To: Design
Subject: Kick-off, six-axis collaborative arm with two-finger gripper

Our customers run small assembly cells in which a person and a machine share one bench. They want a small six-axis arm, supplied with an electric two-finger gripper, to load fixtures and move parts between trays. We plan 300 arms a year.

What it must do:
- Carry 3 kg at the bare tool flange, or 2 kg in the fingers, in any pose.
- Pick from the bench, tool pointing straight down, up to 600 mm from the base axis.
- Repeat within ±0.05 mm. Each axis reaches 180°/s.
- Grip parts 5 to 75 mm wide between parallel faces, with at least 40 N a finger. A full stroke takes 1 s at most.
- Stop on contact with a person (ISO 10218-1, ISO/TS 15066).
- If power fails, the loaded arm stops within 250 mm at the tool, and the gripper keeps its part.

Where it works:
- One person lifts it onto the bench: 14 kg at most, with its supply cable.
- The foot stands on an existing pad 150 mm square, with four M6 threads and two 5 mm dowels on a 110 mm circle. The supply plug may overhang.
- The tool flange follows ISO 9409-1-31.5-4-M5, for customers' own tools.
- Coolant mist and splashes reach the arm: IP54. The gripper works in the dry.
- No cable may hang along the links.
- Our existing cabinet supplies 48 V DC, 150 W on average and 10 A for seconds, with CAN, through an M16 circular plug with six pins and earth.

Cost: aim for €7,000 in parts and assembly, without the cabinet. Customers repair on site, so a failed joint must be exchangeable without sending back the arm.

Processes and suppliers are open.

---

**What the load asks of each axis**

I set 316 mm from shoulder to elbow, 248 mm to the first wrist axis and 140 mm more to the tool axis. With the gripper pointing down and shut, its tips are 285 mm below the wrist. The first wrist axis then stands 163 mm above the shoulder, which is 122 mm up, and the reach on the bench is √(564² − 163²) + 140 = 680 mm.

The worst pose is another: everything level, with the wrist bent so that the part lies √(140² + 270²) = 304 mm from the first wrist axis. The 2 kg part then loads the shoulder with 2 × 9.81 × 0.87 = 17 N m. With the arm's own weight I estimate 44 N m there and 8.3 N m at the first wrist axis, both to be measured.

**Two joint sizes, not six and not one**

Six tailored joints would mean six sets of drawings and spares at 300 a year each. One size everywhere is simpler still, but the main bought parts of a large joint weigh 0.91 kg against 0.30 kg for a small one. Three large joints in the wrist would add 1.8 kg at 0.56 m or more: 10 N m, which takes the shoulder past 50 N m. So there are three large and three small joints, 900 of each a year, which serves the cost aim.

Each is a cartridge holding gear, output bearing, motor, brake, encoders and drive board. A failed joint is exchanged as a whole.

**Gears without play**

A planetary gear with 3 arcminutes of play moves the tool axis 0.6 mm at 704 mm. Strain wave gears avoid this. At 100:1, 180°/s needs 3,000 rpm. The large motor's 0.7 N m gives 50 N m after losses; a 50:1 gear would give half, too little for the shoulder. The large gear is rated 52 N m, the small one 10. A 19-bit ring on each output resolves 0.008 mm at 704 mm.

The base axis carries no gravity torque. The elbow sees less than the shoulder. At the second wrist axis the part asks 2 × 9.81 × 0.270 = 5.3 N m of 10, and tool roll sees only off-centre parts. Crossed roller bearings carry the tilting: the large one bears 9 kN × 22 mm = 198 N m.

**Links side by side**

A forked elbow would put a cheek over each end of the cartridge. I hang each link on one face of its joint instead, so that a cartridge slides out endwise. The forearm tube passes the upper arm with 87 mm between them. A wrist with three crossing axes would crowd its joints round one point; an offset wrist takes three equal cartridges. The price is that the wrist can strike the upper arm when the elbow is folded, so the controller must keep them apart. An arm caught there would be crushed, so the fold must end with 120 mm still open (ISO 13854), at the cost of the tight rest pose.

**Castings, tubes and bar**

The bent, hollow links are sand cast in A356-T6. At 300 a year, die-casting tools spread over too few arms, and milling from solid would cut most of the block away. The castings need cores, draft and stock on the bores. A 74 mm bore in an 81 mm barrel leaves a 3.5 mm wall.

The upper arm is an extruded 6063 tube, 64 by 53 mm, bonded between two identical housings, so one pattern yields 600 castings a year. The forearm is a turned 6061 tube, 37 mm outside and 32 inside. Its weakest section is the cast spigot inside it, 31.9 by 25 mm: the elbow's peak of 105 N m would give 53 MPa.

Round parts are turned: the foot and tool pieces in 6061, motor housings and rear plates in 7075. The large output flanges and gear housings are C45 steel. Barrel caps are moulded in PC-ABS; service covers are moulded in silicone and open without tools.

**Holding a cartridge**

Four M5 screws of 8 kN draw a large cartridge home. Their friction holds 4 × 8,000 × 0.15 × 0.0305 = 146 N m against the 105 N m peak. A torque wrench may leave a quarter less preload, and so 110 N m: preload and friction are still to be measured. Hardened washers spread the load on the aluminium. At shoulder and elbow, twelve radial M3 screws hold the output flange, with 105 / 0.036 / 12 = 243 N of shear each. Small cartridges have eight radial M2.5 screws. Silicone bands cover these screws, and a rubber face seal closes each joint gap. The base gap lies on top of the foot, where water runs off.

**Stopping and holding**

A spring-applied brake on the motor side needs only 0.8 N m to hold 80 N m at a large joint. At 180°/s the stretched arm's tip would run at 2.7 m/s, too fast to stop in time, so the controller keeps the tool under 1.5 m/s. From there I estimate 190 mm to a stop. Contact is sensed from motor current and from the difference between the two encoders. Beside a person 1.5 m/s is still too fast: there the controller must keep a lower, safety-rated speed, found by measuring contact forces against ISO/TS 15066, and cycles get longer.

**A gripper that closes on a worm**

Straight slides for 75 mm of opening need a body about as wide as that opening. Two 49 mm cranks with guide links keep the tips parallel from a head about 54 mm wide, and open to 85 mm. The tips move 26 mm lengthwise over the stroke, which the controller must correct.

One worm drives both fingers through bronze sectors, 24:1. The motor gives 0.43 × 24 × 0.43 efficiency = 4.4 N m, or 2.2 / 0.049 = 45 N a finger with the fingers shut, and more when open. On rubber with a friction of 0.5 that carries 45 N, against the part's 20 N. The worm's lead angle of 4.8° holds without power from a friction of about 0.08. Grease and the jolt of a stop can take it below that, so the gripper motor needs a small spring-applied brake and, as it already fills its bay, a longer body round it. The first wrist axis must bear both. A ball screw would hang on its brake alone.

**Wires through the axes**

Six PTFE wires, four at the last joint, run through hollow shafts from board to board, held on both sides of each joint so that no twist reaches a plug. At the base, 270° over 124 mm is 2,180° a metre, against about 2,550 that I expect the wire to bear. There are no hard stops; each drive board counts its joint's turns, and the controller keeps the range. Only a short loop from the tool socket to the gripper lies outside, so that the gripper unplugs when a customer fits another tool.

**Building and repairing**

Cartridges are built and closed on the bench. The foot takes the base joint, the turret is lowered over it, and the upper arm, elbow, forearm and wrist follow, with the wires threaded at each stage. The gripper is built in its rear half and closed with the front. To exchange a joint, the plugs are pulled, the next link comes off, and the cartridge slides out. Wires that pass its hollow shaft must first lose their plug housings, which are fitted again afterwards.

**Check against the brief**

- Payload: 2 kg takes an estimated 44 of 50 N m at the shoulder and 8.3 of 10 at the first wrist axis, to which the gripper's brake and longer body still add. For 3 kg centred at the bare flange I estimate 46 N m at the shoulder. To be tested.
- Reach: met, 680 mm.
- Repeatability: to be tested.
- Speed: 180°/s an axis by gearing, but not with the arm stretched, where the 1.5 m/s limit rules. To be tested. Will the buyer accept it only within 1.5 / 3.14 = 0.48 m of the axis, and less beside a person?
- Grip: opening met, 0.4 to 85 mm. The 45 N leaves out friction in the pins, and the stroke of 61° at 69°/s, 0.9 s, leaves out starting and stopping. Both are to be tested, as is the wear of the bronze teeth.
- Contact with people: to be tested.
- Power failure: 190 mm is an estimate that assumes brakes biting within 15 ms. To be tested, as is the worm's hold when greased; until the gripper has its brake, it may drop the part.
- Mass: 12.4 kg, an estimate without the supply cable, which isn't in the model yet and must be added. That leaves 1.6 kg of the 14 for the cable and the gripper's brake and longer body; to be weighed.
- Foot: met, 129 mm across and 134 over the socket. Bolt and dowel pattern met.
- Tool flange: threads, recess and pin hole met. The outside is 50 mm, not the standard's 40, so tools must centre in the recess. The flange must step down to 40 mm at its face, with its eight screws moved outward to clear it.
- IP54: to be tested. The tool socket isn't specified as sealed, and must be. The gripper is open.
- Cables: met along the links; the loop at the gripper remains, and the buyer has yet to be asked about it.
- Supply: plug met, but the cabinet must feed three separate 48 V lines through it, with a safety relay, a contactor and a braking resistor, to be confirmed. One large joint at rated torque and full speed gives 157 W, so such moves must be brief. The mean is to be tested.
- Joint exchange on site: the cartridges allow it, but wires must be threaded and their plugs refitted. To be tested.
- Cost: not costed; parts and assembly must still be priced against the €7,000. Shared cartridges, the repeated arm housing and sand casting serve it; made-to-order bearings, motors and brakes work against it.

The model that follows has none of these changes yet. Fold limit, speed beside people and gripper brake hold up its release; the stepped flange holds up only the flange and the tool housing, whose eight threads move with the screws.

design.py (build123d, millimetres) builds the pieces and their assembly, and ends with product, the parts list, where each made piece names the folder of its shop programs. Its other words: bodies: what moves as one, the first standing still; joins: how the copies of a body hold; joints: a tree, each at 0 in the pose drawn; loops: pins that close a linkage; couples: gears, screws, belts and cables; order: each copy with the way it comes from, and how far; show: about six seconds of the product at work; stands: false if it is held, hung or bolted down; mounted: what a wall, door or bench holds; yearly: how many are made in a year; spec: the ratings, loads, sizes and flows of such a product; drives: what moves each axis; tools: tool points with their payload; harnesses: wires and cables with their ends, holds and runs, cut to length; tolerances: datums, sizes and fits that matter, by piece. Part 1 of 3:

FILE: design.py
import math
from dataclasses import dataclass
from functools import cache

from build123d import *


SHOULDER_HEIGHT, UPPER_ARM, FOREARM, WRIST_OFFSET, WRIST_LENGTH = 122, 316, 248, 106, 140
LEAN, DROOP, WRIST_RISE = 38, 30, 12  # upper arm from upright, forearm below level, J5 above level
BARREL = 81  # outside diameter of the large housings
WRIST, TOOL_SKIRT, TOOL_RING = 55, 54, 57  # the least that leaves a wall round a stock size 14 gear
GAP, LIP_PRESS, BAND, BAND_STEP = 1, 0.25, 8.5, 0.5  # between two links; how far a gap ring's lip is bent back; width and depth of a band's seat
PLAY, SLIP, BOND = 0.04, 0.025, 0.06  # on diameter: pilots; ground and bored seats; the stators' seats
RATIO = 100

# Foot and turret
FOOT, FOOT_RIM, FOOT_TOP, FOOT_HEIGHT, RIM_HEIGHT, CONE_START = 129, 125, 86, 38, 12, 14.5
FOOT_BOLTS, FOOT_TURN, J1_FACE = 110, 22.5, 25.5
FOOT_ROOM, FOOT_WEB, PLATE, PLATE_SCREWS, PLATE_T = 88, 4.5, 101, 94, 2.28
PLATE_TOP, GASKET_SEAT, GASKET_T = 2.5, 3.3, 1  # the gasket is squeezed by a fifth
SOCKET_FLAT, SOCKET_HEIGHT, SOCKET_ROOM, EARTH_AT = 55, 12.8, 26, (39, 135)
TURRET_LEG, TURRET_FULL, WRIST_FULL = 50, 2, 2.6  # fullness of a corner: 0.71 is a ball

# Upper arm; sections of a neck are (distance from the axis, depth, width)
BARREL_END, BARREL_ROUND, END_WALL, BARREL_BLEND, WRIST_BLEND = 165, 11, 4, 8, 5
ARM_WIDTH, ARM_DEPTH, ARM_ROUND, ARM_WALL, ARM_INSET, ARM_SEAM, ARM_SPIGOT = 64, 53, 12, 3, 1.5, 73, 20
EXTRUDED_WALL, ARM_SOCKET = 4, ARM_SPIGOT + 0.5  # the tube's ends are milled out to ARM_WALL
ARM_NECK = [(18, 67, 67.5), (32, 60, 65.5), (46, 55.5, 64.5), (60, 53.4, 64), (ARM_SEAM, ARM_DEPTH, ARM_WIDTH)]
TIE_CIRCLE, TIE_SCREW, TIE_BOSS, TIE_ENGAGED = 61, 5, 10, 6  # four screws of 8 kN draw a large cartridge home: their friction holds 146 N m
TURRET_BOSS, TURRET_RIBS = 12, (45, 120, 240, 315)  # width and directions of the turret's ribs for them
TURRET_HEAD_BOSS, TURRET_HEAD_FROM = 15, 111  # the ribs are wider round the counterbores
TURRET_SCREW, BARREL_SCREW, TIE_SEAT, SPOT_FACE = 35, 45, 10.2, 2  # their lengths, their seats, and the depth at which a barrel's seat is a full ring
TIE_WASHER = (5.3, 10, 1.5)  # hardened washers spread the 8 kN to 146 MPa on the castings
BUSH, BUSH_LENGTH, BUSH_PROUD = 7, 7, 0.8  # a dowel bush round one of them is bonded into the link
BUSH_SLOT, BUSH_SEAT = 8, 1  # it clocks the cartridge by a shallow radial slot, and leaves the centring to the bore
FLAT, FLAT_LENGTH, COIL_ROOM = 0.5, 6, (38, 57, 1.7)  # drive flats of the rotor shafts; groove for the large windings
CAP, CAP_ROOM = 49, 49.3
CAP_HOLE, CAP_SEAT, CAP_WALL, CAP_SEAL, CAP_SEAL_AT, CAP_GLAND = 45, 1.2, 5.5, (42, 1.5), 3.1, (1.28, 2)
PRY, PRY_AT, PRY_DEPTH = 5.6, 25.8, 2.2  # a blade gets under the cap's rim here

# Forearm; sections of a neck are (distance from the axis, shift, half depth, half width)
FOREARM_D, FOREARM_BORE, FOREARM_SIDE, FOREARM_SPIGOT = 37, 32, 6, 18
ELBOW_END, ELBOW_SEAM, J4_MOUTH, FOREARM_END, FOREARM_SEAM = 35, 78, 42, 28, 51
ELBOW_NECK = [(22, 0, 33.5, 25.4), (40, 1, 25.5, 23), (53, 1, 21.5, 20.5), (66, 0.3, 19.2, 19), (ELBOW_SEAM, 0, FOREARM_D / 2, FOREARM_D / 2)]
WRIST_NECK = [(8, -2, 22, 21), (23, -1, 20, 20), (37, 0, 18.9, 18.8), (FOREARM_SEAM, 0, FOREARM_D / 2, FOREARM_D / 2)]

# Wrist and tool, along J6 from J5
J5_MOUTH, J6_MOUTH, WEB, WEB_HOLE, CAST_WALL, HEAD_ROOM, WRIST_ROUND = 76, 49.5, 3.5, 22, 4.5, 7.6, 8
TOOL_NECK, TOOL_ROOM = 50, 38
RING_FROM, RING_TO, TOOL_END, FLANGE_FACE, ADAPTER_FACE = 75, 92.5, 99, 107, 115
ISO_CIRCLE, ISO_RECESS, RECESS_DEPTH, FLANGE_SCREWS = 31.5, 20, 4, 43  # ISO 9409-1-31.5-4-M5
FLANGE_PILOT, FLANGE_HOLLOW, HOLLOW_TO, FLANGE_DOWEL = 3.8, 24, 101.5, 22
TOOL_SOCKET, TOOL_FLAT, PLUG_LENGTH = 88, 27.7, 27
TOOL_BOARD, TOOL_BOARD_LIFT, TOOL_BOARD_SCREWS, SOCKET_TAIL, SOCKET_NOTCH = 30.5, 3.5, 23, 12.7, (5.5, 9.5)  # the header's tails clear the floor by 1.7
GROMMET, GROMMET_HOLE, GROMMET_BORE, GROMMET_FLANGE = 8, 5, 1.9, 1.5  # in the tool board; it squeezes the bus wires

# Service openings: (hole, seat, underside, shift, outside)
TURRET_HATCH, WRIST_HATCH, END_HATCH = (34, 34, 31, -9, BARREL / 2), (26, 22, 19.5, -3, WRIST / 2), (22, FOREARM_END - 2, FOREARM_END - END_WALL, 0, FOREARM_END)
BARB, COVER_WALL = 9, 2  # width of a cover's barbs and its wall
TAB, TAB_ROOM = (7, 7.4, 1.3), (11, 8, 2)  # a cover's pull tab, which also keys it, and its pocket: (reach, width, depth)
KEY_HOLE, KEY_SEAT, KEY_SEAT_DEPTH = 8, 8.8, 5  # DIN 974-1 counterbore for M4; the seats run out at one side, where a nail gets under the plug's head
KEY_RELIEFS = (36, 144, 216, 324)  # J6's shoulder is notched where two key holes graze it, so that they leave no fin
BRIDGE_LIFT, BRIDGE_T, BRIDGE_W, BRIDGE_TIE = 5, 2.5, 5, 10  # a cable bridge and its tie, above the drive board
MOUNT, MOUNT_HEIGHT = 9.5, 3.3  # cable tie mounts

# Gripper: x along J6 from J5, y across the fingers, z along the pins
BRACKET_DISC, BRACKET_BAR, BRACKET_END, BRACKET_HALF, BRACKET_WIDTH, BRACKET_ROUND, BRACKET_SCREW = 117, 121, 146, 25, 22, 3, 139
BODY_HALF, BODY_T, BODY_ROUND = 19, 18, 2
BRACKET_FORK = 2 * BODY_HALF + 0.1
BODY_OUTLINE = [(BRACKET_BAR, BODY_HALF, 2.5), (176, BODY_HALF, 6), (185.5, 28, 5), (201, 22, 10), (211, 13.5, 6)]
BAY_FROM, BAY_HALF, BAY_DEPTH, HEAD_FROM, HEAD_DEPTH, CABLE_AT = 123.5, 13.5, 14.5, 174, 8.5, 133
PLUG_BAY, PLUG_BAY_HALF = 143, 16.5  # the bay is wider where the plugs stand beside the motor
CABLE_RECESS, CABLE_RECESS_DEPTH = 13, 1
CABLE, GLAND, GLAND_HEIGHT, GLAND_THREAD = 3, 6, 6, BODY_T - BAY_DEPTH - CABLE_RECESS_DEPTH  # the gland's thread and height
BODY_SCREWS = [(x, y) for x in (131, 170) for y in (-15.8, 15.8)]
CRANK_PIVOT, GUIDE_PIVOT, LINK, OPENING = (189, 18), (201.5, 7), 49, 37
CRANK_W, CRANK_T, CRANK_DOWELS, SECTOR_T, KNUCKLE_T, GUIDE_T, GUIDE_SLOT = 6.4, 3.42, (4.4, 8.2), 9.5, 9.3, 16.6, 9.8
TIP_FROM, TIP_TO, TIP_W, TIP_INNER, TIP_OUTER, PAD_T, TONGUE, TIP_SCREWS = 5.8, 34.5, 14, -6, 2, 1.5, -0.5, (10, 16.5)
MODULE, SECTOR_TEETH, WORM_PITCH_D, WORM_FROM, WORM_TO, BACKLASH = 1, 24, 12, 184.5, 193.5, 0.1
THROAT, SECTOR_TONGUE = 7, 11  # the teeth wrap a worm of this pitch radius, so that they bear in the middle
GUARD_FROM, GUARD_TO, GUARD_HALF, GUARD_ROUND, GUARD_BOLTS = 182, 197, 8.5, 5.5, [(187, y) for y in (-5.2, 5.2)]
TIP_BUSH, WORM_BEARING, THRUST_BEARING = (4, 5.5, 3), (7, 13, 4, 14.6), (7, 13, 4.5)
MOTOR, MOTOR_FACE, MOTOR_LENGTH, MOTOR_PILOT, MOTOR_SCREWS = 22, 165.5, 41.5, (14, 1.5), 19
MOTOR_SHAFT, MOTOR_SHAFT_LENGTH, MOTOR_SEAT = 4, 7, 5.5  # the flatted shaft floats in the worm's broached bore
COLLAR, COLLAR_FLATS, COLLAR_FROM, COLLAR_TO = 12, 10, 167.5, 170.5
CARRIER_SEAT, CARRIER_NOSE, CARRIER_DEPTH, NOSE_HALF = COLLAR_TO + THRUST_BEARING[2], 179.7, 12, 8
GRIP_BOARD_AT, GRIP_BOARD_HOLES = (BAY_FROM + MOTOR_FACE) / 2, [(-17, 9.5), (17, -7.5)]


class Large:
    """Cartridge of J1 to J3. z runs from the output face to the board"""
    name, skin, body, nose, bore_to = "Large", BARREL, 74, 9.5, 84
    flange, flange_t, out_circle, out_count, out_screw, dowel, dowel_at = 72, 8.5, 46, 8, 5, 4, 23
    radial_z, radial_count, radial_start, radial_screw = 4.25, 12, 7.5, (3, 10)
    race_bore, race_split, race_from, race_to = 16, 44, 9.5, 21
    gear, pitch, spline_from, spline_to, lip = 70, 50.8, 42.3, 49.8, 3.5
    gear_circle, gear_count, gear_screw, gear_seat, access = 62, 12, (3, 40), 15, 6
    boss, boss_to, cup_circle, cup_count, cup_screw, cup_room = 32, 25.6, 24, 8, (5, 25), 54
    hub, hub_from, tube, tube_bore, shaft_bore, oring = 28, 37.5, 15, 12.5, 16.5, (53, 1)
    seat, bearing, front_bearing, rear_bearing, wall_to = 21, (25, 32, 4), 51.6, 76.7, 55.6
    stator, air_gap, rotor_bore, stack_from, stack, overhang, slots = 60, 43, 33, 58.5, 14, 4, 18
    pilot, plate_hub, plate_from, plate_step, housing_to, plate_to = 71.5, 38, 77.3, 78.8, 78.5, 84
    plate_circle, plate_angles, plate_screw, plate_sink = 66, [22.5 + 45 * k for k in range(8)], (3, 10), 3.2
    brake, brake_to, brake_circle, brake_screw, brake_seat = 46, 94.5, 40, (2.5, 12), 91.5
    ring_from, ring_to, output_ring, motor_ring = 91.5, 96.7, 27.4, 39
    post_circle, post_angles, post_screw, post_stud, board, board_z = 52, (0, 90, 180, 270), 2.5, 5, 68, 99
    lead, lead_hole, brake_lead, motor_wire, brake_wire, thermistor_wire = (26, 20), 5, (26, 160), 62, 34, 60
    plate, seal_seat, bundle, band_z, anchor_tie = 73.8, (2, 1.5), 3.1, 4.25, 13


class Small:
    """Cartridge of J4 to J6, with the same words"""
    name, skin, body, nose, bore_to = "Small", WRIST, 50, 31.5, 64
    flange, flange_t, out_circle, out_count, out_screw, dowel, dowel_at = 50, 5, 37, 4, 4, 4, 16
    radial_z, radial_count, radial_start, radial_screw = 40.5, 8, 0, (2.5, 6)
    race_bore, race_split, race_from, race_to = 11, 32, 8.4, 13
    gear, pitch, spline_from, spline_to, lip = 50, 35.6, 31.5, 37.5, 0
    race, race_spigot, spline_spigot = 50.2, 1.2, 2  # bearing and toothed ring are centred by spigots in the gear housing's bore
    gear_circle, gear_count, gear_screw, gear_seat, access = 44, 8, (3, 35), 8.4, 6.35
    boss, boss_to, cup_circle, cup_count, cup_screw, cup_room = 23, 16.4, 17, 6, (4, 16), 38
    hub, hub_from, tube, tube_bore, shaft_bore, oring = 18, 27.7, 9, 7, 10, (37, 0.6)
    seat, bearing, front_bearing, rear_bearing, wall_to = 13, (15, 21, 4), 38.8, 58.2, 42
    stator, air_gap, rotor_bore, stack_from, stack, overhang, slots = 38, 25, 17, 46, 10, 3.3, 12
    pilot, plate_hub, plate_from, plate_step, housing_to, plate_to = 38 + BOND, 23.6, 60.1, 61, 61, 64
    plate_circle, plate_angles, plate_screw, plate_sink = 42, (0, 75, 180, 285), (2, 8), 0  # uneven: the heads key the cartridge in its link, and leave the standoffs room to turn
    brake, brake_to, brake_circle, brake_screw, brake_seat = 30, 72.7, 26, (2, 10), 70.5
    ring_from, ring_to, output_ring, motor_ring = 70.5, 74.7, 17, 27
    post_circle, post_angles, post_screw, post_stud, board, board_z = 34.4, (90, 210, 330), 2, 3.5, 41, 77
    lead, lead_hole, brake_lead, motor_wire, brake_wire, thermistor_wire = (16.4, 30), 3.5, (17.5, 150), 48, 28, 44
    plate, seal_seat, bundle, band_z, anchor_tie = 45.8, (1.2, 1.2), 2.9, 39.75, 6.5


BOARD_T, READER, WAVE_HEIGHT, GEAR_START = 1.6, (3.4, 5, 1.9), 0.7, 22.5
PITCH = {2: 0.4, 2.5: 0.45, 3: 0.5, 4: 0.7, 5: 0.8, 6: 1, 7: 0.5, 16: 1.5}
CLEAR = {2: 2.4, 2.5: 2.9, 3: 3.4, 4: 4.5, 5: 5.5, 6: 6.6}
HEAD = {2: 3.8, 2.5: 4.5, 3: 5.5, 4: 7, 5: 8.5}
KEY = {2: 1.5, 2.5: 2, 3: 2.5, 4: 3, 5: 4}
SUNK = 2.24  # head of ISO 10642, in diameters
UP, DOWN = (Align.CENTER, Align.CENTER, Align.MIN), (Align.CENTER, Align.CENTER, Align.MAX)


def sin(degrees):
    return math.sin(math.radians(degrees))


def cos(degrees):
    return math.cos(math.radians(degrees))


def polar(radius, angle):
    return radius * cos(angle), radius * sin(angle)


def frame(origin, x, z):
    return Location(Plane(origin, x, z))


# Where the links and the cartridges stand
X, Z = Vector(1, 0, 0), Vector(0, 0, 1)
ALONG_ARM, ALONG_FOREARM, ALONG_J5 = Vector(0, sin(LEAN), cos(LEAN)), Vector(0, -cos(DROOP), -sin(DROOP)), Vector(0, -cos(WRIST_RISE), sin(WRIST_RISE))
SHOULDER = Z * SHOULDER_HEIGHT
ELBOW = SHOULDER + ALONG_ARM * UPPER_ARM
WRIST_ROOT = ELBOW + ALONG_FOREARM * FOREARM
WRIST_CORNER = WRIST_ROOT - X * WRIST_OFFSET
HAND = WRIST_CORNER + ALONG_J5 * WRIST_LENGTH
J2_FACE, J6_FACE = TURRET_LEG - Large.flange_t, J6_MOUTH + Small.nose
BARREL_Z = BARREL_END - J2_FACE
ARM_Z = BARREL_Z - ARM_INSET - ARM_WIDTH / 2
FOOT_COLLAR = FOOT_HEIGHT - J1_FACE - Large.flange_t  # J1's gap lies this much higher, on top of the foot, so that water runs off
TURRET_DROP = SHOULDER_HEIGHT - FOOT_HEIGHT - GAP
J1 = frame(Z * J1_FACE, X, Z)
J2 = frame(SHOULDER - X * J2_FACE, ALONG_ARM, -X)
J3 = frame(ELBOW - X * J2_FACE, -ALONG_ARM, -X)
J4 = frame(WRIST_ROOT - X * (J4_MOUTH + GAP - Small.nose), ALONG_FOREARM, -X) * Rot(0, 0, 90)
J5 = frame(WRIST_CORNER + ALONG_J5 * (J5_MOUTH + Small.nose), X, -ALONG_J5) * Rot(0, 0, 90)
J6 = frame(HAND - X * J6_FACE, -ALONG_J5, X)
Large.joints, Small.joints = (J1, J2, J3), (J4, J5, J6)
AT_FOOT = Rot(0, 0, FOOT_TURN)
AT_TURRET = frame(SHOULDER, -X, -Z)
AT_ARM_TUBE = J2 * Pos(UPPER_ARM / 2, 0, ARM_Z)
AT_ELBOW = frame(ELBOW, ALONG_FOREARM, X)
AT_FOREARM_TUBE = frame(ELBOW + X * FOREARM_SIDE + ALONG_FOREARM * ELBOW_SEAM, X, ALONG_FOREARM)
AT_FOREARM_END = frame(WRIST_ROOT, -ALONG_FOREARM, X)
AT_WRIST_1 = frame(WRIST_CORNER, X, ALONG_J5)
AT_WRIST_2 = frame(HAND, -X, -ALONG_J5)
AT_TOOL = frame(HAND, ALONG_J5, -X)
AT_GRIPPER = frame(HAND, -X, ALONG_J5)
FLIP = Rot(180, 0, 0)
SIDES = (AT_GRIPPER, AT_GRIPPER * FLIP)
CRANKS = [side * Pos(*CRANK_PIVOT) * Rot(0, 0, OPENING) for side in SIDES]
GUIDES = [side * Pos(*GUIDE_PIVOT) * Rot(0, 0, OPENING) for side in SIDES]
FINGERS = [side * Pos(*GUIDE_PIVOT) * Pos(*polar(LINK, OPENING)) for side in SIDES]
KNUCKLE_PIN = (CRANK_PIVOT[0] - GUIDE_PIVOT[0], CRANK_PIVOT[1] - GUIDE_PIVOT[1])
AT_GRIP_BOARD = AT_GRIPPER * Pos(GRIP_BOARD_AT, 0, 0.5 - BAY_DEPTH)
AT_TOOL_BOARD = AT_TOOL * Pos(0, 0, J6_FACE + WEB + TOOL_BOARD_LIFT)


def seen(link, joint):
    """A cartridge's frame in a link's own coordinates."""
    return link.inverse() * joint


def circle(diameter, count, z, start=0, below=False):
    """Places on a bolt circle, entered from above or from below."""
    return [Pos(*polar(diameter / 2, start + 360 * k / count), z) * (FLIP if below else Pos()) for k in range(count)]


def radial(radius, z, angle):
    return Rot(0, 0, angle) * Pos(radius, 0, z) * Rot(0, 90, 0)


def moved(by, places):
    return [by * place for place in places]


def deeper(places, depth):
    return [place * Pos(0, 0, -depth) for place in places]


@dataclass
class Holes:
    """Like holes that run down from their places: plain, reamed or tapped, with a counterbore (diameter, depth) or a countersink."""
    places: list
    d: float
    depth: float
    thread: float = 0
    blind: bool = False
    ream: bool = False
    bore: tuple = ()
    sink: float = 0
    tip: float = 0

    def tool(self):
        end, r = -self.depth - (0 if self.blind else 0.3), self.d / 2
        top = [(self.bore[0] / 2, 0), (self.bore[0] / 2, -self.bore[1]), (r, -self.bore[1])] if self.bore else [(self.sink / 2, 0), (r, r - self.sink / 2)] if self.sink else [(r, 0)]
        core = (self.d - PITCH[self.d]) / 2 if self.thread else r
        low = [(r, -self.thread), (core, -self.thread), (core, end)] if self.thread and self.blind else [(r, end)]
        return Solid.revolve(half_section([(0, 0.3), (top[0][0], 0.3), *top[not self.sink:], *low, (0, end - self.tip)]), 360, Axis.Z)


def tapped(places, d, length, blind=True):
    """Threads for screws that go in by length, or right through a wall that thick."""
    return Holes(places, d, round(length + 3.6 * PITCH[d], 1), round(length + 1.7 * PITCH[d], 1), True) if blind else Holes(places, d, length, length)


def drill(patterns):
    for holes in patterns:
        add([place * holes.tool() for place in holes.places], mode=Mode.SUBTRACT)


def chamfered(points):
    """Corners (r, z); a third number is the chamfer there."""
    out = []
    for before, here, after in zip(points[-1:] + points[:-1], points, points[1:] + points[:1]):
        for other in (before, after) if len(here) > 2 else ():
            share = here[2] / math.dist(here[:2], other[:2])
            out.append((here[0] + (other[0] - here[0]) * share, here[1] + (other[1] - here[1]) * share))
        if len(here) == 2:
            out.append(here)
    return out


def half_section(points):
    return Face(Wire.make_polygon([(r, 0, z) for r, z in chamfered(points)]))


def turned(profile, holes=(), milled=()):
    """A round piece: its half section revolved, then its holes and what is milled off."""
    with BuildPart() as piece:
        revolve(half_section(profile), Axis.Z)
        drill(holes)
        for cut in milled:
            add(cut, mode=Mode.SUBTRACT)
    return piece.part


def ring(bore, outside, z0, z1):
    return [(bore / 2, z0), (outside / 2, z0), (outside / 2, z1), (bore / 2, z1)]


def outline(corners):
    """A flat outline through corners (x, y, radius)."""
    with BuildSketch(mode=Mode.PRIVATE) as sketch:
        Polygon(*[corner[:2] for corner in corners], align=None)
        for x, y, radius in corners:
            if radius:
                fillet(sketch.vertices().sort_by_distance((x, y, 0))[0], radius)
    return sketch.sketch.face()


def rod(diameter, z0, z1, at=Pos()):
    return at * Solid.make_cylinder(diameter / 2, z1 - z0, Plane.XY.offset(z0))


def spun(profile, at=Pos()):
    return at * Solid.revolve(half_section(profile), 360, Axis.Z)


# ---- Joint cartridges: the pieces that are made

def gear_places(j, z, below=True):
    return circle(j.gear_circle, j.gear_count, z, GEAR_START, below)


def cup_places(j, z, below=False):
    return circle(j.cup_circle, j.cup_count, z, 180 / j.cup_count, below)


def output_places(j, z):
    return circle(j.out_circle, j.out_count, z, 180 / j.out_count, True)


def radial_places(j, radius):
    return [radial(radius, j.radial_z, j.radial_start + 360 * k / j.radial_count) for k in range(j.radial_count)]


def plate_places(j, z):
    return [Pos(*polar(j.plate_circle / 2, angle), z) for angle in j.plate_angles]


def brake_places(j, z):
    return circle(j.brake_circle, 3, z, 90)


def post_places(j, z):
    return [Rot(0, 0, angle) * Pos(j.post_circle / 2, 0, z) for angle in j.post_angles]


def thermistor_place(j, z):
    """The winding's thermistor has its own hole, away from the phases."""
    return Rot(0, 0, j.lead[1] + 130) * Pos(j.lead[0], 0, z)


def tie_places(z):
    return circle(TIE_CIRCLE, 4, z, 45)


AT_BUSH = tie_places(Large.plate_to)[0]
TURRET_SEAT = Large.plate_to - TIE_ENGAGED + TURRET_SCREW - TIE_WASHER[2]


def spline_dowel_places(z):
    """Two dowels centre a small circular spline on its motor. They are set in retaining compound, which cures with both rims in one ring gauge."""
    return circle(Small.gear_circle, 2, z, 11.25, True)


def reader_places(j):
    """One head for the motor, and two opposite ones for the output: their mean is free of run-out, bearing tilt and a shift of the board."""
    motor, output = (j.output_ring / 2 + 0.4 + j.motor_ring / 2) / 2, max(j.output_ring / 2 - 2, j.tube / 2 + 2.4)
    return [Rot(0, 0, angle) * Pos(radius, 0, j.board_z) for radius, angle in ((motor, 270), (output, 90), (output, 270))]


def bridge_posts(j, z=0):
    return post_places(j, j.board_z + BOARD_T + z)[-2:]


def board_screw_places(j):
    return post_places(j, j.board_z + BOARD_T)[:-2] + bridge_posts(j, BRIDGE_LIFT + BRIDGE_T)


def bridge_frame(j):
    return Rot(0, 0, sum(j.post_angles[-2:]) / 2) * Pos(0, 0, j.board_z + BOARD_T + BRIDGE_LIFT)


def cable_bridge(j):
    """It spans two standoffs. The bus is tied to its finger on the joint's axis, so that no twist reaches the plug."""
    x, y = polar(j.post_circle / 2, (j.post_angles[-1] - j.post_angles[-2]) / 2)
    face, top, corner = j.bundle / 2 + 0.1, BRIDGE_TIE - BRIDGE_LIFT + 1.6, (Align.MIN, Align.CENTER, Align.MIN)
    with BuildPart() as bridge:
        with BuildSketch():
            Polygon((face, -1.6), (x, -4), (x, 4), (face, 1.6), align=None)
            with Locations((x, 0)):
                SlotCenterToCenter(2 * y, BRIDGE_W, rotation=90)
            with Locations((x, y), (x, -y)):
                Circle(CLEAR[j.post_screw] / 2, mode=Mode.SUBTRACT)
        extrude(amount=BRIDGE_T)
        with Locations((face, 0, 0)):
            Box(2, 3.2, top, align=corner)
        with Locations((face + 0.8, 0, top)):
            Box(2.2, 3.2, 1, align=corner)
    return bridge.part


def cable_anchor(j):
    """It lines the output tube's mouth. The bus is tied to its finger on the joint's axis, so that it twists over the whole way to the bridge."""
    bore, tight, rim, face, end = j.tube_bore / 2 - 1, j.tube_bore / 2 - 0.05, j.tube / 2 + 2.5, j.bundle / 2 + 0.1, -j.anchor_tie - 1.6
    with BuildPart() as anchor:
        revolve(half_section([(bore, -1.2, 0.5), (rim, -1.2), (rim, 0), (tight, 0), (tight, 7, 0.2), (bore, 7, 0.2)]), Axis.Z)
        with BuildSketch(Plane.XZ):
            Polygon((bore + 0.7, -1.2), (face, end + 3.2), (face, end), (face + 0.8, end - 1), (face + 3, end - 1), (face + 3, end), (face + 2, end), (face + 2, end + 3.2), (rim - 0.5, -1.2), align=None)
        extrude(amount=1.6, both=True)
    return anchor.part


def flange_profile(j):
    r, bore = (j.flange - PLAY) / 2, (j.tube + PLAY) / 2
    return [(bore, 0, 0.3), (r, 0, 0.5), (r, j.flange_t, 0.3), (bore, j.flange_t)]


def flange_holes(j):
    return [tapped(cup_places(j, 0, True), j.cup_screw[0], j.flange_t, False),
            tapped(output_places(j, 0), j.out_screw, j.flange_t, False),
            Holes([Pos(j.dowel_at, 0) * FLIP], j.dowel - 0.02, j.flange_t, ream=True),
            *([Holes(gear_places(j, 0), j.access, j.flange_t), tapped(radial_places(j, j.flange / 2), j.radial_screw[0], 6.2)] if j is Large else [])]


def flange_notches():
    """The small gear's screws go in past the flange's rim."""
    with BuildSketch(mode=Mode.PRIVATE) as sketch:
        with PolarLocations(Small.gear_circle / 2 + 3, Small.gear_count, GEAR_START):
            SlotCenterToCenter(6, Small.access)
    return [Solid.extrude(notch, Z * Small.flange_t) for notch in sketch.faces()]


def gear_housing_profile(j):
    r, pilot, room = (j.body - PLAY) / 2, (j.gear + 0.02) / 2, j.cup_room / 2
    z0, z1 = j.race_to - j.lip, j.spline_from + j.lip
    if j is Small:
        return [(*corner, 0.3) for corner in ring(j.cup_room + 0.02, 2 * r, z0, z1)]
    return [(pilot, z0, 0.3), (r, z0, 0.3), (r, z1, 0.3), (pilot, z1, 0.3), (pilot, j.spline_from), (room, j.spline_from), (room, j.race_to), (pilot, j.race_to)]


def gear_housing_holes(j):
    return [Holes(gear_places(j, j.spline_from, False), j.gear_screw[0] + 0.4, j.spline_from - j.race_to)]


def motor_housing_profile(j):
    r, pilot, bore, seat = (j.body - PLAY) / 2, (j.gear + 0.02) / 2, (j.stator + BOND) / 2, (j.bearing[1] + SLIP) / 2
    gland, floor, room = j.oring[0] / 2 + j.oring[1], j.spline_to + 0.8 * j.oring[1], j.stator / 2 - 1.2
    rear = [(j.pilot / 2, j.plate_from), (bore, j.plate_from, 0.4)] if j is Large else []
    lip = [(pilot, j.spline_to), (pilot, j.spline_to - j.lip, 0.3)] if j.lip else []
    return [*lip, (r, j.spline_to - j.lip, 0.3), (r, j.housing_to, 0.3), (j.pilot / 2, j.housing_to, 0.3), *rear,
            (bore, j.stack_from), (room, j.stack_from), (room, j.wall_to), (seat, j.wall_to, 0.3), (seat, j.front_bearing),
            (seat - 1, j.front_bearing), (seat - 1, floor), (gland, floor), (gland, j.spline_to)]


def motor_housing_holes(j):
    face = j.plate_from if j is Large else j.housing_to
    return [tapped(gear_places(j, j.spline_to), j.gear_screw[0], j.gear_seat + j.gear_screw[1] - j.spline_to),
            tapped(plate_places(j, face), j.plate_screw[0], j.plate_screw[1] + j.plate_sink + face - j.plate_to),
            *([tapped(radial_places(j, j.body / 2), j.radial_screw[0], 4.2), Holes(spline_dowel_places(j.spline_to), 2.02, 4.8, blind=True, ream=True)] if j is Small else [])]


def rear_plate_profile(j):
    r, pilot, seat, front = j.plate / 2, (j.pilot - PLAY) / 2, (j.bearing[1] + SLIP) / 2, j.rear_bearing - 0.2
    floor = j.rear_bearing + j.bearing[2] + WAVE_HEIGHT
    return [(seat, front, 0.3), (j.plate_hub / 2, front), (j.plate_hub / 2, j.plate_from), (pilot, j.plate_from, 0.3), (pilot, j.plate_step),
            (r, j.plate_step), (r, j.plate_to, 0.5 if j is Large else 0.2), (seat - 1.5, j.plate_to), (seat - 1.5, floor), (seat, floor)]


def rear_plate_holes(j):
    thick, d = j.plate_to - j.plate_from, j.plate_screw[0]
    return [Holes(plate_places(j, j.plate_to), d + 0.4, thick, bore=(HEAD[d] + 0.4, j.plate_sink) if j.plate_sink else ()),
            tapped(brake_places(j, j.plate_to) + post_places(j, j.plate_to), j.post_screw, thick, False),
            Holes([Pos(*polar(*j.lead), j.plate_to)], j.lead_hole, thick), Holes([thermistor_place(j, j.plate_to)], 2.5, thick),
            *([tapped(tie_places(j.plate_to), TIE_SCREW, thick, False)] if j is Large else [])]


def bush_slot():
    with BuildSketch(mode=Mode.PRIVATE) as sketch:
        SlotOverall(BUSH_SLOT, BUSH + PLAY, rotation=45)
    return AT_BUSH * sketch.sketch.face()


def ground_seats(j):
    """(diameter, from, to) of the rotor shaft's seats: wave generator, two bearings (k5), brake hub."""
    seat, journal, front = j.seat - SLIP, j.bearing[0] + 0.01, j.front_bearing + 0.2
    return [(seat, j.hub_from + 3.4, front), (journal, front, j.front_bearing + j.bearing[2]),
            (journal, j.rear_bearing, j.rear_bearing + j.bearing[2] + 0.4), (seat, j.plate_to + 0.5, j.ring_from)]


def drive_flats(j, play=0):
    """What is milled off the shaft's ends; with play, the flats in the hubs."""
    front, _, _, rear = ground_seats(j)
    spans = ((front[1], FLAT_LENGTH - 10 * play), (rear[2] + 1.4 - FLAT_LENGTH + 10 * play, FLAT_LENGTH - 50 * play))
    return [Pos(j.seat / 2 - FLAT + play, -3.5, z) * Solid.make_box(1, 7, length) for z, length in spans]


def rotor_shaft_profile(j, stock=0):
    (seat, start, front), (journal, _, inner), (_, _, rear), _ = ground_seats(j)
    bore, seat, journal, magnet = j.shaft_bore / 2, seat / 2 + stock, journal / 2 + stock, (j.rotor_bore - PLAY) / 2
    shoulder, collar, end = j.bearing[0] / 2 + 0.8, j.rotor_bore / 2 + 0.9, j.seat / 2 - 0.3
    relief, stop = j.bearing[0] / 2 - 0.2, j.ring_from + 1.4
    return [(bore, start), (seat, start, 0.4 + stock), (seat, front), (journal, front, 0.3 + stock), (journal, inner), (shoulder, inner),
            (shoulder, j.stack_from - 2), (collar, j.stack_from - 2), (collar, j.stack_from), (magnet, j.stack_from), (magnet, j.stack_from + j.stack),
            (shoulder, j.stack_from + j.stack + 0.5), (shoulder, j.rear_bearing), (journal, j.rear_bearing), (journal, rear - 2 * stock), (relief, rear + 0.4),
            (relief, j.plate_to + 0.5), (seat, j.plate_to + 0.5), (seat, j.ring_from, 0.1), (end, j.ring_from), (end, stop, 0.3), (bore, stop)]


def seal_track(j):
    """The stretch of the hardened output tube that is ground for the lip seal."""
    return j.boss_to, j.hub_from + 4


def output_tube_profile(j, stock=0):
    bore, pilot, r, end = j.tube_bore / 2, (j.race_bore - PLAY) / 2 + stock, j.tube / 2, j.ring_to + 0.3
    start, stop = seal_track(j)
    return [(bore, 0.1, 0.5), (r, 0.1, 0.3), (r, j.flange_t), (pilot, j.flange_t), (pilot, start - 1), (r + stock, start), (r + stock, stop - 0.4 * bool(stock)), (r - 0.05, stop + 0.2),
            (r - 0.05, j.ring_from + 1.8), (r - 0.25, j.ring_from + 1.8), (r - 0.25, end, 0.2), (bore, end, 0.2)]


def sleeve_profile(j):
    """Its collar is captive under the board."""
    tight, bore, shoulder, top = j.tube_bore / 2 + 0.04, j.tube_bore / 2 - 1, j.ring_to + 0.3, j.board_z + BOARD_T + 0.5
    return [(bore, shoulder - 7, 0.3), (tight, shoulder - 7, 0.4), (tight, shoulder), (j.tube / 2 + 0.3, shoulder), (j.tube / 2 + 0.3, shoulder + 1),
            (j.tube_bore / 2, shoulder + 1), (j.tube_bore / 2, top, 0.2), (bore, top, 0.6)]


def gap_ring_profile(j):
    """A face seal: its heel is squeezed into the mouth of one link, and its greased lip runs on the faced mouth of the next."""
    bore, heel, back, tip, z = j.body / 2 + 0.05, j.body / 2 + j.seal_seat[0] + 0.15, j.nose + j.seal_seat[1], j.body / 2 + j.seal_seat[0] + 0.4, j.nose - GAP - LIP_PRESS
    return [(bore, j.nose - 0.5), (tip, z), (tip + 0.3, z + 0.85), (bore + 1, j.nose + 0.1), (heel, j.nose + 0.1), (heel, back, 0.3), (bore, back)]


def band(j):
    """Its bore is 2 % under its seat, so that it grips."""
    r = j.skin / 2 - BAND_STEP
    with BuildPart() as piece:
        with BuildSketch(Plane.XZ):
            with BuildLine():
                Polyline((r + 0.7, -BAND / 2), (0.98 * r, -BAND / 2), (0.98 * r, BAND / 2), (r + 0.7, BAND / 2))
                ThreePointArc((r + 0.7, BAND / 2), (r + 1.4, 0), (r + 0.7, -BAND / 2))
            make_face()
        revolve(axis=Axis.Z)
    return piece.part


def drive_board_outline(j):
    with BuildSketch(mode=Mode.PRIVATE) as sketch:
        Circle(j.board / 2)
        notches = [(*lead, j.lead_hole + 1) for lead in (j.lead, j.brake_lead)]
        if j is Large:
            Rectangle(60, j.board + 2, mode=Mode.INTERSECT)
            with Locations((-30, 14), (30, 14)):
                Rectangle(14, 12, mode=Mode.SUBTRACT)
            with Locations(*[place * Rot(0, 0, turn) * Pos(5, 0) for place, turn in zip(tie_places(0), TURRET_RIBS)][1:3]):
                SlotCenterToCenter(10, TURRET_BOSS + 3, mode=Mode.SUBTRACT)
            notches += [(TIE_CIRCLE / 2, 45 + 90 * k, TURRET_BOSS + 3) for k in range(4)]
        for radius, angle, width in notches:
            with Locations(polar(radius + 5, angle)):
                SlotCenterToCenter(10, width, rotation=angle, mode=Mode.SUBTRACT)
        Circle(j.tube_bore / 2 + 0.5, mode=Mode.SUBTRACT)
    return sketch.sketch.face()


def drive_board(j):
    with BuildPart() as board:
        extrude(drive_board_outline(j), BOARD_T)
        drill([Holes(post_places(j, BOARD_T), j.post_screw + 0.2, BOARD_T)])
    return board.part


def make_large_output_flange():
    return turned(flange_profile(Large), flange_holes(Large))


def make_small_output_flange():
    return turned(flange_profile(Small), flange_holes(Small), flange_notches())


def make_large_gear_housing():
    return turned(gear_housing_profile(Large), gear_housing_holes(Large))


def make_small_gear_housing():
    return turned(gear_housing_profile(Small), gear_housing_holes(Small))


def make_large_motor_housing():
    bore, outside, depth = COIL_ROOM
    return turned(motor_housing_profile(Large), motor_housing_holes(Large), [spun(ring(bore, outside, Large.wall_to - depth, Large.wall_to + 1))])


def make_small_motor_housing():
    return turned(motor_housing_profile(Small), motor_housing_holes(Small))


def make_large_rear_plate():
    return turned(rear_plate_profile(Large), rear_plate_holes(Large), [Solid.extrude(bush_slot(), -Z * BUSH_SEAT)])


def make_small_rear_plate():
    return turned(rear_plate_profile(Small), rear_plate_holes(Small))


def make_large_rotor_shaft():
    return turned(rotor_shaft_profile(Large), milled=drive_flats(Large))


def make_small_rotor_shaft():
    return turned(rotor_shaft_profile(Small), milled=drive_flats(Small))


def make_large_output_tube():
    return turned(output_tube_profile(Large))


def make_small_output_tube():
    return turned(output_tube_profile(Small))


def make_large_cable_sleeve():
    return turned(sleeve_profile(Large))


def make_small_cable_sleeve():
    return turned(sleeve_profile(Small))


def make_large_gap_ring():
    return turned(gap_ring_profile(Large))


def make_small_gap_ring():
    return turned(gap_ring_profile(Small))


def make_large_cable_bridge():
    return cable_bridge(Large)


def make_small_cable_bridge():
    return cable_bridge(Small)


def make_large_cable_anchor():
    return cable_anchor(Large)


def make_small_cable_anchor():
    return cable_anchor(Small)


def make_large_band():
    return band(Large)


def make_small_band():
    return band(Small)


def make_large_drive_board():
    return drive_board(Large)


def make_small_drive_board():
    return drive_board(Small)


# ---- Foot

def foot_profile():
    seat, floor = J1_FACE + Large.flange_t, J1_FACE - FOOT_WEB
    return [(PLATE / 2 + 0.3, 0), (FOOT_RIM / 2, 0, 0.5), (FOOT_RIM / 2, RIM_HEIGHT), (FOOT / 2, RIM_HEIGHT, 0.8), (FOOT / 2, CONE_START), (FOOT_TOP / 2, FOOT_HEIGHT),
            (Large.flange / 2 + 0.5, FOOT_HEIGHT, 0.3), (Large.flange / 2 + 0.5, seat), (Large.flange / 2, seat - 0.5), (Large.flange / 2, J1_FACE), (12, J1_FACE), (12, floor, 1),
            (FOOT_ROOM / 2, floor), (FOOT_ROOM / 2, GASKET_SEAT), (PLATE / 2 + 0.3, GASKET_SEAT)]


def foot_holes():
    joint, floor = seen(AT_FOOT, J1), J1_FACE - FOOT_WEB
    return [Holes(circle(FOOT_BOLTS, 4, 32, 45 - FOOT_TURN), CLEAR[6], 32, bore=(11, 32 - RIM_HEIGHT)),
            *web_holes(Large, joint, FOOT_WEB),
            Holes(circle(FOOT_BOLTS, 2, 0, 90 - FOOT_TURN, True), 5, 8, blind=True, ream=True),
            tapped(circle(PLATE_SCREWS, 4, GASKET_SEAT, 45, True), 2.5, 5),
            tapped([Pos(*polar(*EARTH_AT), floor) * FLIP], 3, 5.2),
            tapped([radial(SOCKET_FLAT, SOCKET_HEIGHT, 0)], 16, SOCKET_FLAT - FOOT_ROOM / 2 + 1, False)]  # M16 x 1.5 of an M16 circular socket


def make_foot():
    with BuildPart() as foot:
        revolve(half_section(foot_profile()), Axis.Z)
        with Locations((SOCKET_FLAT, 0, 0)):
            Box(20, SOCKET_ROOM, FOOT_HEIGHT, align=(Align.MIN, Align.CENTER, Align.MIN), mode=Mode.SUBTRACT)
        drill(foot_holes())
    return foot.part


def foot_plate_holes():
    return [Holes(circle(PLATE_SCREWS, 4, PLATE_T, 45), CLEAR[2.5], PLATE_T, sink=SUNK * 2.5)]


def make_foot_plate():
    with BuildPart() as plate:
        Cylinder(PLATE / 2, PLATE_T, align=UP)
        drill(foot_plate_holes())
    return plate.part


def foot_gasket_holes():
    return [Holes(circle(PLATE_SCREWS, 4, GASKET_T, 45), 2.6, GASKET_T), Holes([Pos(0, 0, GASKET_T)], FOOT_ROOM - 2, GASKET_T)]


def make_foot_gasket():
    with BuildPart() as gasket:
        Cylinder(PLATE / 2, GASKET_T, align=UP)
        drill(foot_gasket_holes())
    return gasket.part


# ---- Cast links. All are parted on y = 0; a link is its skin, less its core, less what is machined

ON_X = frame((0, 0, 0), Z, X)


def corner_body(radius, leg_x, leg_z, full):
    """Two round legs, along x and z, mitred inside and rounded outside."""
    s, plan = math.sqrt(0.5), [((-1, 0), 1), ((-1, -1), full), ((0, -1), 1)]
    faces = [Face.make_bezier_surface([[(x * a * radius, side * b * radius, z * a * radius) for (x, z), _ in plan] for a, b in ((1, 0), (1, 1), (0, 1))],
                                      [[weight * k for _, weight in plan] for k in (1, s, 1)]) for side in (1, -1)]
    for x, z in ((-radius, 0), (0, -radius)):
        arcs = [Edge.make_three_point_arc((x, 0, z), (x * s, side * radius * s, z * s), (0, side * radius, 0)) for side in (1, -1)]
        faces.append(Face(Wire([*arcs, Edge.make_line((0, -radius, 0), (0, radius, 0))])))
    mitre = Plane((0, 0, 0), z_dir=(1, 0, -1))
    legs = rod(2 * radius, 0, leg_x, ON_X).split(mitre, Keep.TOP).fuse(rod(2 * radius, 0, leg_z).split(mitre, Keep.BOTTOM))
    return legs.fuse(Solid(Shell(faces)).fix())


def barrel(diameter, z0, z1, radius):
    body = rod(diameter, z0, z1, Rot(0, 0, 180))
    return body.fillet(radius, [body.edges().sort_by(Axis.Z)[-1]])


def blended(body, neck, radius=BARREL_BLEND):
    """A barrel and its neck, with a blend where they meet."""
    whole = body.fuse(neck)
    on_both = lambda edge: all(part.shell().distance_to(edge @ t) < 0.001 for part in (body, neck) for t in (0.3, 0.7))
    return whole.fillet(radius, whole.edges().filter_by(on_both))


def arm_section(x, depth, width, middle, radius, draft=0.4):
    """A rounded rectangle across x."""
    a, b = depth / 2, width / 2
    peak = [(0, b, 0)] if draft else []  # the narrow sides have draft from the parting
    half = [(a, b - 1.5 * draft, radius), *peak, (-a, b - 1.5 * draft, radius)]
    return Plane.YZ.offset(x) * Pos(0, middle) * outline(half + [(-u, -v, r) for u, v, r in half])


def arm_neck(wall=0):
    rows = ARM_NECK[:-1] if wall else ARM_NECK
    return Solid.make_loft([arm_section(x, depth - 2 * wall, width - 2 * wall, BARREL_Z - ARM_INSET - width / 2, ARM_ROUND - wall).outer_wire() for x, depth, width in rows])


def arm_prism(x0, x1, wall, draft=0):
    return Solid.extrude(arm_section(x0, ARM_DEPTH - 2 * wall, ARM_WIDTH - 2 * wall, ARM_Z, ARM_ROUND - wall, draft), X * (x1 - x0))


def round_neck(rows, wall=0):
    return Solid.make_loft([Wire([Edge.make_ellipse(a - wall, b - wall, Plane((x, 0, FOREARM_SIDE + shift), (0, 1, 0), X))]) for x, shift, a, b in rows])


ON_NECK = frame((0, 0, FOREARM_SIDE), Z, X)
CORE_PRINT = 22
WRIST_STEP, PLATE_ROOM = Small.housing_to + 0.3, Small.plate + 0.4  # a wrist's bore steps down to the rear plate


def hatch_frame(hatch, outward):
    """z points out through a service opening; the cover's hooks lie along x."""
    along = Z if outward.X else X
    return frame(along * hatch[3], along, outward)


def hatch_pad(hatch, outward):
    """The flat ring that a cover's hooks catch under."""
    return rod(hatch[0] + 7, hatch[2], hatch[2] + 15, hatch_frame(hatch, outward))


def hatch_print(hatch, outward):
    return rod(hatch[0] - 4, hatch[2] - 8, hatch[1] + 6 + CORE_PRINT, hatch_frame(hatch, outward))


def tab_outline(hatch, size):
    reach, width, depth = size
    with BuildSketch(mode=Mode.PRIVATE) as sketch:
        SlotOverall(reach + 6, width)
    return Pos(hatch[0] / 2 + reach / 2 - 3, 0, hatch[4] - depth) * sketch.sketch.face()


def tab(hatch, size):
    return Solid.extrude(tab_outline(hatch, size), Z * 4)


def hatch_cut(hatch, outward):
    hole, seat, under = hatch[:3]
    opening = spun([(0, under - 2.5), (hole / 2, under - 2.5), (hole / 2, seat, 0.4), (hole / 2 + 2, seat), (hole / 2 + 2, seat + 9), (0, seat + 9)])
    return hatch_frame(hatch, outward) * opening.fuse(tab(hatch, TAB_ROOM))


def cartridge_bore(j, joint, short=0):
    """The cartridge's rear plate stops on the bore's floor."""
    r, mouth, (width, depth) = j.body / 2, j.nose + short, j.seal_seat
    end = [(r, j.bore_to)] if j is Large else [(r, WRIST_STEP), (PLATE_ROOM / 2, WRIST_STEP), (PLATE_ROOM / 2, j.bore_to)]
    return spun([(0, mouth), (r + width, mouth), (r + width, mouth + depth), (r, mouth + depth, 0.4), *end, (0, j.bore_to)], joint)


def cast_shoulder(joint, outer=WRIST / 2 - 1):
    """The ring in a wrist that a cartridge's rear plate stops on."""
    inner = PLATE_ROOM / 2 - 1.6
    return spun([(Small.body / 2, WRIST_STEP - 6), (outer, WRIST_STEP - 6), (outer, Small.bore_to + 4), (inner, Small.bore_to + 4), (inner, WRIST_STEP)], joint)


def head_notches(joint, angles=Small.plate_angles):
    """Notches in a wrist bore's shoulder, which take the rear plate's screw heads in one position only."""
    return Holes([joint * Pos(*polar(19.85, angle), Small.bore_to) * FLIP for angle in angles], 6.4, 2.5, blind=True)


def flange_socket(j, joint):
    """The pilot for an output flange, and the room in which a small cartridge's nose runs."""
    r, mouth = j.flange / 2, j.nose - GAP
    wall = [(r, mouth - 0.5), (r + 0.5, mouth)] if j is Large else [(r, 3), (r + 0.5, 3), (r + 0.5, mouth - 0.5), (r + 1, mouth)]
    return spun([(0, 0), (r, 0), *wall, (0, mouth)], joint)


def band_seat(j, joint):
    return spun(ring(j.skin - 2 * BAND_STEP, j.skin + 1, j.band_z - BAND / 2, j.band_z + BAND / 2), joint)


def band_holes(j, joint):
    d, r = j.radial_screw[0], j.skin / 2 - BAND_STEP
    return [Holes([joint * place * Rot(0, 0, 90) for place in radial_places(j, r)], d + 0.2, r - j.flange / 2, sink=SUNK * d + 0.4)]


def web_holes(j, joint, web):
    """Screw and dowel holes in the web that an output flange sits on."""
    return [Holes([joint * place * FLIP for place in output_places(j, 0)], j.out_screw + 0.3, web),
            Holes([joint * Pos(j.dowel_at, 0)], j.dowel + 0.03, web, ream=True)]


def key_seats(joint):
    """Where the plugs' heads lie, in the cartridge's frame; two of J5's are lower, on the rounded corner."""
    if joint is J4:
        return output_places(Small, seen(AT_FOREARM_END, J4).position.Z - FOREARM_END + 1.2)
    return [place * Pos(0, 0, 0.9 * (place.position.Y > 0)) for place in output_places(Small, -seen(AT_WRIST_2, J5).position.Z - 21.7)]


def key_holes(link, joint):
    """The four holes through which a wrist flange's screws go in."""
    return [Holes([seen(link, joint) * top], KEY_HOLE, -top.position.Z - WEB, blind=True, bore=(KEY_SEAT, KEY_SEAT_DEPTH)) for top in deeper(key_seats(joint), -KEY_SEAT_DEPTH)]


def bush_hole(joint):
    return Holes([joint * AT_BUSH * FLIP], BUSH + 0.02, BUSH_LENGTH - BUSH_PROUD + 0.8, blind=True, ream=True, tip=0.3 * BUSH)


def tie_bosses(top, turns=(45, 135, 225, 315), width=TIE_BOSS, foot=Large.plate_to):
    """Ribs that stand in from the wall, with stock on their ends."""
    rib = outline([(-width / 2, -width / 2, width / 2 - 0.1), (22, -width / 2, 0), (22, width / 2, 0), (-width / 2, width / 2, width / 2 - 0.1)])
    return [place * Rot(0, 0, turn) * Solid.extrude(rib, Z * (top - foot)) for place, turn in zip(tie_places(foot - 1.5), turns)]


def cap_cut(face):
    low, seat = face - CAP_WALL - 1, face - CAP_SEAT
    opening = spun([(0, low), (CAP_HOLE / 2, low), (CAP_HOLE / 2, seat, 0.6), (CAP_ROOM / 2, seat), (CAP_ROOM / 2, face + 1), (0, face + 1)])
    return opening.fuse(rod(PRY, face - PRY_DEPTH, face + 1, Pos(PRY_AT, 0)))


@cache
def turret_skin():
    return corner_body(BARREL / 2, TURRET_LEG, TURRET_DROP, TURRET_FULL)

@cache
def turret_core():
    with BuildPart() as core:
        add(corner_body(BARREL / 2 - 5, J2_FACE - 4, TURRET_DROP + CORE_PRINT, TURRET_FULL))
        add(rod(Large.flange - 6, 34, TURRET_LEG + CORE_PRINT, ON_X))
        add([hatch_pad(TURRET_HATCH, -X), *moved(seen(AT_TURRET, J1), tie_bosses(145, TURRET_RIBS, TURRET_BOSS))], mode=Mode.SUBTRACT)
        add(moved(seen(AT_TURRET, J1), tie_bosses(145, TURRET_RIBS, TURRET_HEAD_BOSS, TURRET_HEAD_FROM)), mode=Mode.SUBTRACT)
        add(hatch_print(TURRET_HATCH, -X))
    return core.part


def turret_holes():
    top = SHOULDER_HEIGHT - J1_FACE + 38
    return [Holes(moved(seen(AT_TURRET, J1), tie_places(top)), CLEAR[TIE_SCREW], top - Large.plate_to, bore=(TIE_SEAT, top - TURRET_SEAT)),
            bush_hole(seen(AT_TURRET, J1)), *band_holes(Large, seen(AT_TURRET, J2))]


def make_turret():
    j1, j2 = seen(AT_TURRET, J1), seen(AT_TURRET, J2)
    with BuildPart() as turret:
        add(turret_skin())
        for cut in (turret_core(), cartridge_bore(Large, j1, FOOT_COLLAR), flange_socket(Large, j2), band_seat(Large, j2), hatch_cut(TURRET_HATCH, -X)):
            add(cut, mode=Mode.SUBTRACT)
        drill(turret_holes())
    return turret.part


@cache
def arm_housing_skin():
    return blended(barrel(BARREL, Large.nose, BARREL_Z, BARREL_ROUND), arm_neck())


@cache
def arm_housing_core():
    with BuildPart() as core:
        add(barrel(BARREL - 10, Large.nose - CORE_PRINT, BARREL_Z - CAP_WALL, BARREL_ROUND - 5))
        add(arm_neck(CAST_WALL))
        add(arm_prism(50, ARM_SEAM + ARM_SPIGOT + CORE_PRINT, ARM_WALL + 3.5, 0.4))
        add(tie_bosses(BARREL_Z + 2), mode=Mode.SUBTRACT)
        add(rod(CAP_HOLE - 4, BARREL_Z - 10, BARREL_Z + CORE_PRINT))
    return core.part


def arm_screw_places(wall):
    # Two screws secure each bonded spigot
    return [Pos(ARM_SEAM + ARM_SPIGOT / 2, y, ARM_Z - ARM_WIDTH / 2 + wall) * FLIP for y in (-9, 9)]


def arm_housing_holes():
    return [Holes(tie_places(BARREL_Z), CLEAR[TIE_SCREW], BARREL_Z - Large.plate_to, bore=(TIE_SEAT, SPOT_FACE)), bush_hole(Pos()), tapped(arm_screw_places(ARM_WALL), 3, 4, False)]


def make_arm_housing():
    with BuildPart() as housing:
        add(arm_prism(ARM_SEAM, ARM_SEAM + ARM_SPIGOT, ARM_WALL + 0.1))
        chamfer(housing.faces().sort_by(Axis.X)[-1].edges(), 0.5)
        add(arm_housing_skin())
        for cut in (arm_housing_core(), cartridge_bore(Large, Pos()), cap_cut(BARREL_Z)):
            add(cut, mode=Mode.SUBTRACT)
        drill(arm_housing_holes())
    return housing.part


def arm_tube_holes():
    return [Holes([seen(AT_ARM_TUBE, joint) * place for joint in (J2, J3) for place in arm_screw_places(0)], CLEAR[3], ARM_WALL, sink=SUNK * 3 + 0.6)]


def make_upper_arm_tube():
    with BuildPart() as tube:
        with BuildSketch(Plane.YZ):
            RectangleRounded(ARM_DEPTH, ARM_WIDTH, ARM_ROUND)
        extrude(amount=UPPER_ARM / 2 - ARM_SEAM, both=True)
        chamfer(tube.faces().filter_by(Axis.X).edges(), 1)
        with BuildSketch(Plane.YZ):
            RectangleRounded(ARM_DEPTH - 2 * EXTRUDED_WALL, ARM_WIDTH - 2 * EXTRUDED_WALL, ARM_ROUND - EXTRUDED_WALL)
        extrude(amount=UPPER_ARM, both=True, mode=Mode.SUBTRACT)
        for side in (1, -1):
            with BuildSketch(Plane.YZ.offset(side * (UPPER_ARM / 2 - ARM_SEAM))):
                RectangleRounded(ARM_DEPTH - 2 * ARM_WALL, ARM_WIDTH - 2 * ARM_WALL, ARM_ROUND - ARM_WALL)
            extrude(amount=-side * ARM_SOCKET, mode=Mode.SUBTRACT)
        chamfer([edge for end in (0, -1) for edge in tube.faces().sort_by(Axis.X)[end].inner_wires()[0].edges()], 0.5)
        drill(arm_tube_holes())
    return tube.part


def neck_spigot(seam):
    return spun([(0, seam), (FOREARM_BORE / 2 - 0.05, seam), (FOREARM_BORE / 2 - 0.05, seam + FOREARM_SPIGOT, 0.5), (0, seam + FOREARM_SPIGOT)], ON_NECK)


def neck_screw_places(seam, radius):
    # Two screws secure each bonded spigot
    return [ON_NECK * radial(radius, seam + FOREARM_SPIGOT / 2, angle) for angle in (-25, 25)]


@cache
def elbow_shell_skin():
    return blended(barrel(BARREL, -TURRET_LEG, ELBOW_END, BARREL_ROUND), round_neck(ELBOW_NECK))


@cache
def elbow_shell_core():
    with BuildPart() as core:
        add(barrel(BARREL - 2 * END_WALL, 7 - J2_FACE, ELBOW_END - CAP_WALL, BARREL_ROUND - END_WALL))
        mouth, room = Large.flange / 2 - 2.5, BARREL / 2 - END_WALL
        add(spun([(0, -TURRET_LEG - CORE_PRINT), (mouth, -TURRET_LEG - CORE_PRINT), (mouth, 3 - J2_FACE), (room, 7 - J2_FACE), (0, 7 - J2_FACE)], Rot(0, 0, 180)))
        add(rod(CAP_HOLE - 4, 0, ELBOW_END + CORE_PRINT))
        add(round_neck(ELBOW_NECK[:-1], CAST_WALL))
        add(rod(FOREARM_BORE - 7, 50, ELBOW_SEAM + FOREARM_SPIGOT + CORE_PRINT, ON_NECK))
    return core.part


def elbow_shell_holes():
    return [*band_holes(Large, seen(AT_ELBOW, J3)), tapped(neck_screw_places(ELBOW_SEAM, FOREARM_BORE / 2), 2.5, 3.5, False)]


def make_elbow_shell():
    joint = seen(AT_ELBOW, J3)
    with BuildPart() as shell:
        add(elbow_shell_skin())
        add(neck_spigot(ELBOW_SEAM))
        for cut in (elbow_shell_core(), flange_socket(Large, joint), band_seat(Large, joint), cap_cut(ELBOW_END)):
            add(cut, mode=Mode.SUBTRACT)
        drill(elbow_shell_holes())
    return shell.part


def forearm_tube_profile():
    length = FOREARM - ELBOW_SEAM - FOREARM_SEAM
    return [(r, z, 0.3 if r < FOREARM_D / 2 else 0.15) for r, z in ring(FOREARM_BORE, FOREARM_D, 0, length)]


def forearm_screw_places():
    return [link * place for link, seam in ((AT_ELBOW, ELBOW_SEAM), (AT_FOREARM_END, FOREARM_SEAM)) for place in neck_screw_places(seam, FOREARM_D / 2)]


def forearm_tube_holes():
    return [Holes(moved(AT_FOREARM_TUBE.inverse(), forearm_screw_places()), 2.7, (FOREARM_D - FOREARM_BORE) / 2, sink=SUNK * 2.5 + 0.5)]


def make_forearm_tube():
    return turned(forearm_tube_profile(), forearm_tube_holes())


def cast_web(joint):
    """The web under a small output flange, with stock on its face, in the pilot and under the screws' heads."""
    pilot = Small.flange / 2 - 2.2
    return spun([(WEB_HOLE / 2, -WEB - 1.5), (WRIST / 2 + 10, -WEB - 1.5), (WRIST / 2 + 10, 4), (pilot, 4), (pilot, 1.5), (WEB_HOLE / 2, 1.5)], joint)


@cache
def forearm_end_skin():
    return blended(barrel(WRIST, -J4_MOUTH, FOREARM_END, WRIST_ROUND), round_neck(WRIST_NECK), WRIST_BLEND)


@cache
def forearm_end_core():
    with BuildPart() as core:
        add(barrel(WRIST - 2 * CAST_WALL, -J4_MOUTH - CORE_PRINT, FOREARM_END - END_WALL, 4))
        add(round_neck(WRIST_NECK[:-1], CAST_WALL))
        add(cast_web(seen(AT_FOREARM_END, J4)), mode=Mode.SUBTRACT)
        add(hatch_print(END_HATCH, Z))
        add(rod(FOREARM_BORE - 7, 30, FOREARM_SEAM + FOREARM_SPIGOT + CORE_PRINT, ON_NECK))
    return core.part


def forearm_end_holes():
    joint = seen(AT_FOREARM_END, J4)
    return [*web_holes(Small, joint, WEB + 1.5), *key_holes(AT_FOREARM_END, J4),
            tapped(neck_screw_places(FOREARM_SEAM, FOREARM_BORE / 2), 2.5, 3.5, False)]


def make_forearm_end():
    with BuildPart() as end:
        add(forearm_end_skin())
        add(neck_spigot(FOREARM_SEAM))
        for cut in (forearm_end_core(), flange_socket(Small, seen(AT_FOREARM_END, J4)), hatch_cut(END_HATCH, Z)):
            add(cut, mode=Mode.SUBTRACT)
        drill(forearm_end_holes())
    return end.part


@cache
def first_wrist_skin():
    return corner_body(WRIST / 2, WRIST_OFFSET - J4_MOUTH - GAP, J5_MOUTH, WRIST_FULL)


@cache
def first_wrist_core():
    with BuildPart() as core:
        add(corner_body(WRIST / 2 - CAST_WALL, WRIST_OFFSET - J4_MOUTH + CORE_PRINT, J5_MOUTH + CORE_PRINT, WRIST_FULL))
        add([hatch_pad(WRIST_HATCH, -Z), *(cast_shoulder(seen(AT_WRIST_1, joint)) for joint in (J4, J5))], mode=Mode.SUBTRACT)
        add(hatch_print(WRIST_HATCH, -Z))
    return core.part


def first_wrist_holes():
    return [*band_holes(Small, seen(AT_WRIST_1, J4)), *band_holes(Small, seen(AT_WRIST_1, J5))]


def make_first_wrist_housing():
    with BuildPart() as housing:
        add(first_wrist_skin())
        add(first_wrist_core(), mode=Mode.SUBTRACT)
        for joint in (seen(AT_WRIST_1, J4), seen(AT_WRIST_1, J5)):
            add([cartridge_bore(Small, joint), band_seat(Small, joint)], mode=Mode.SUBTRACT)
            drill([head_notches(joint)])
        add(hatch_cut(WRIST_HATCH, -Z), mode=Mode.SUBTRACT)
        drill(first_wrist_holes())
    return housing.part
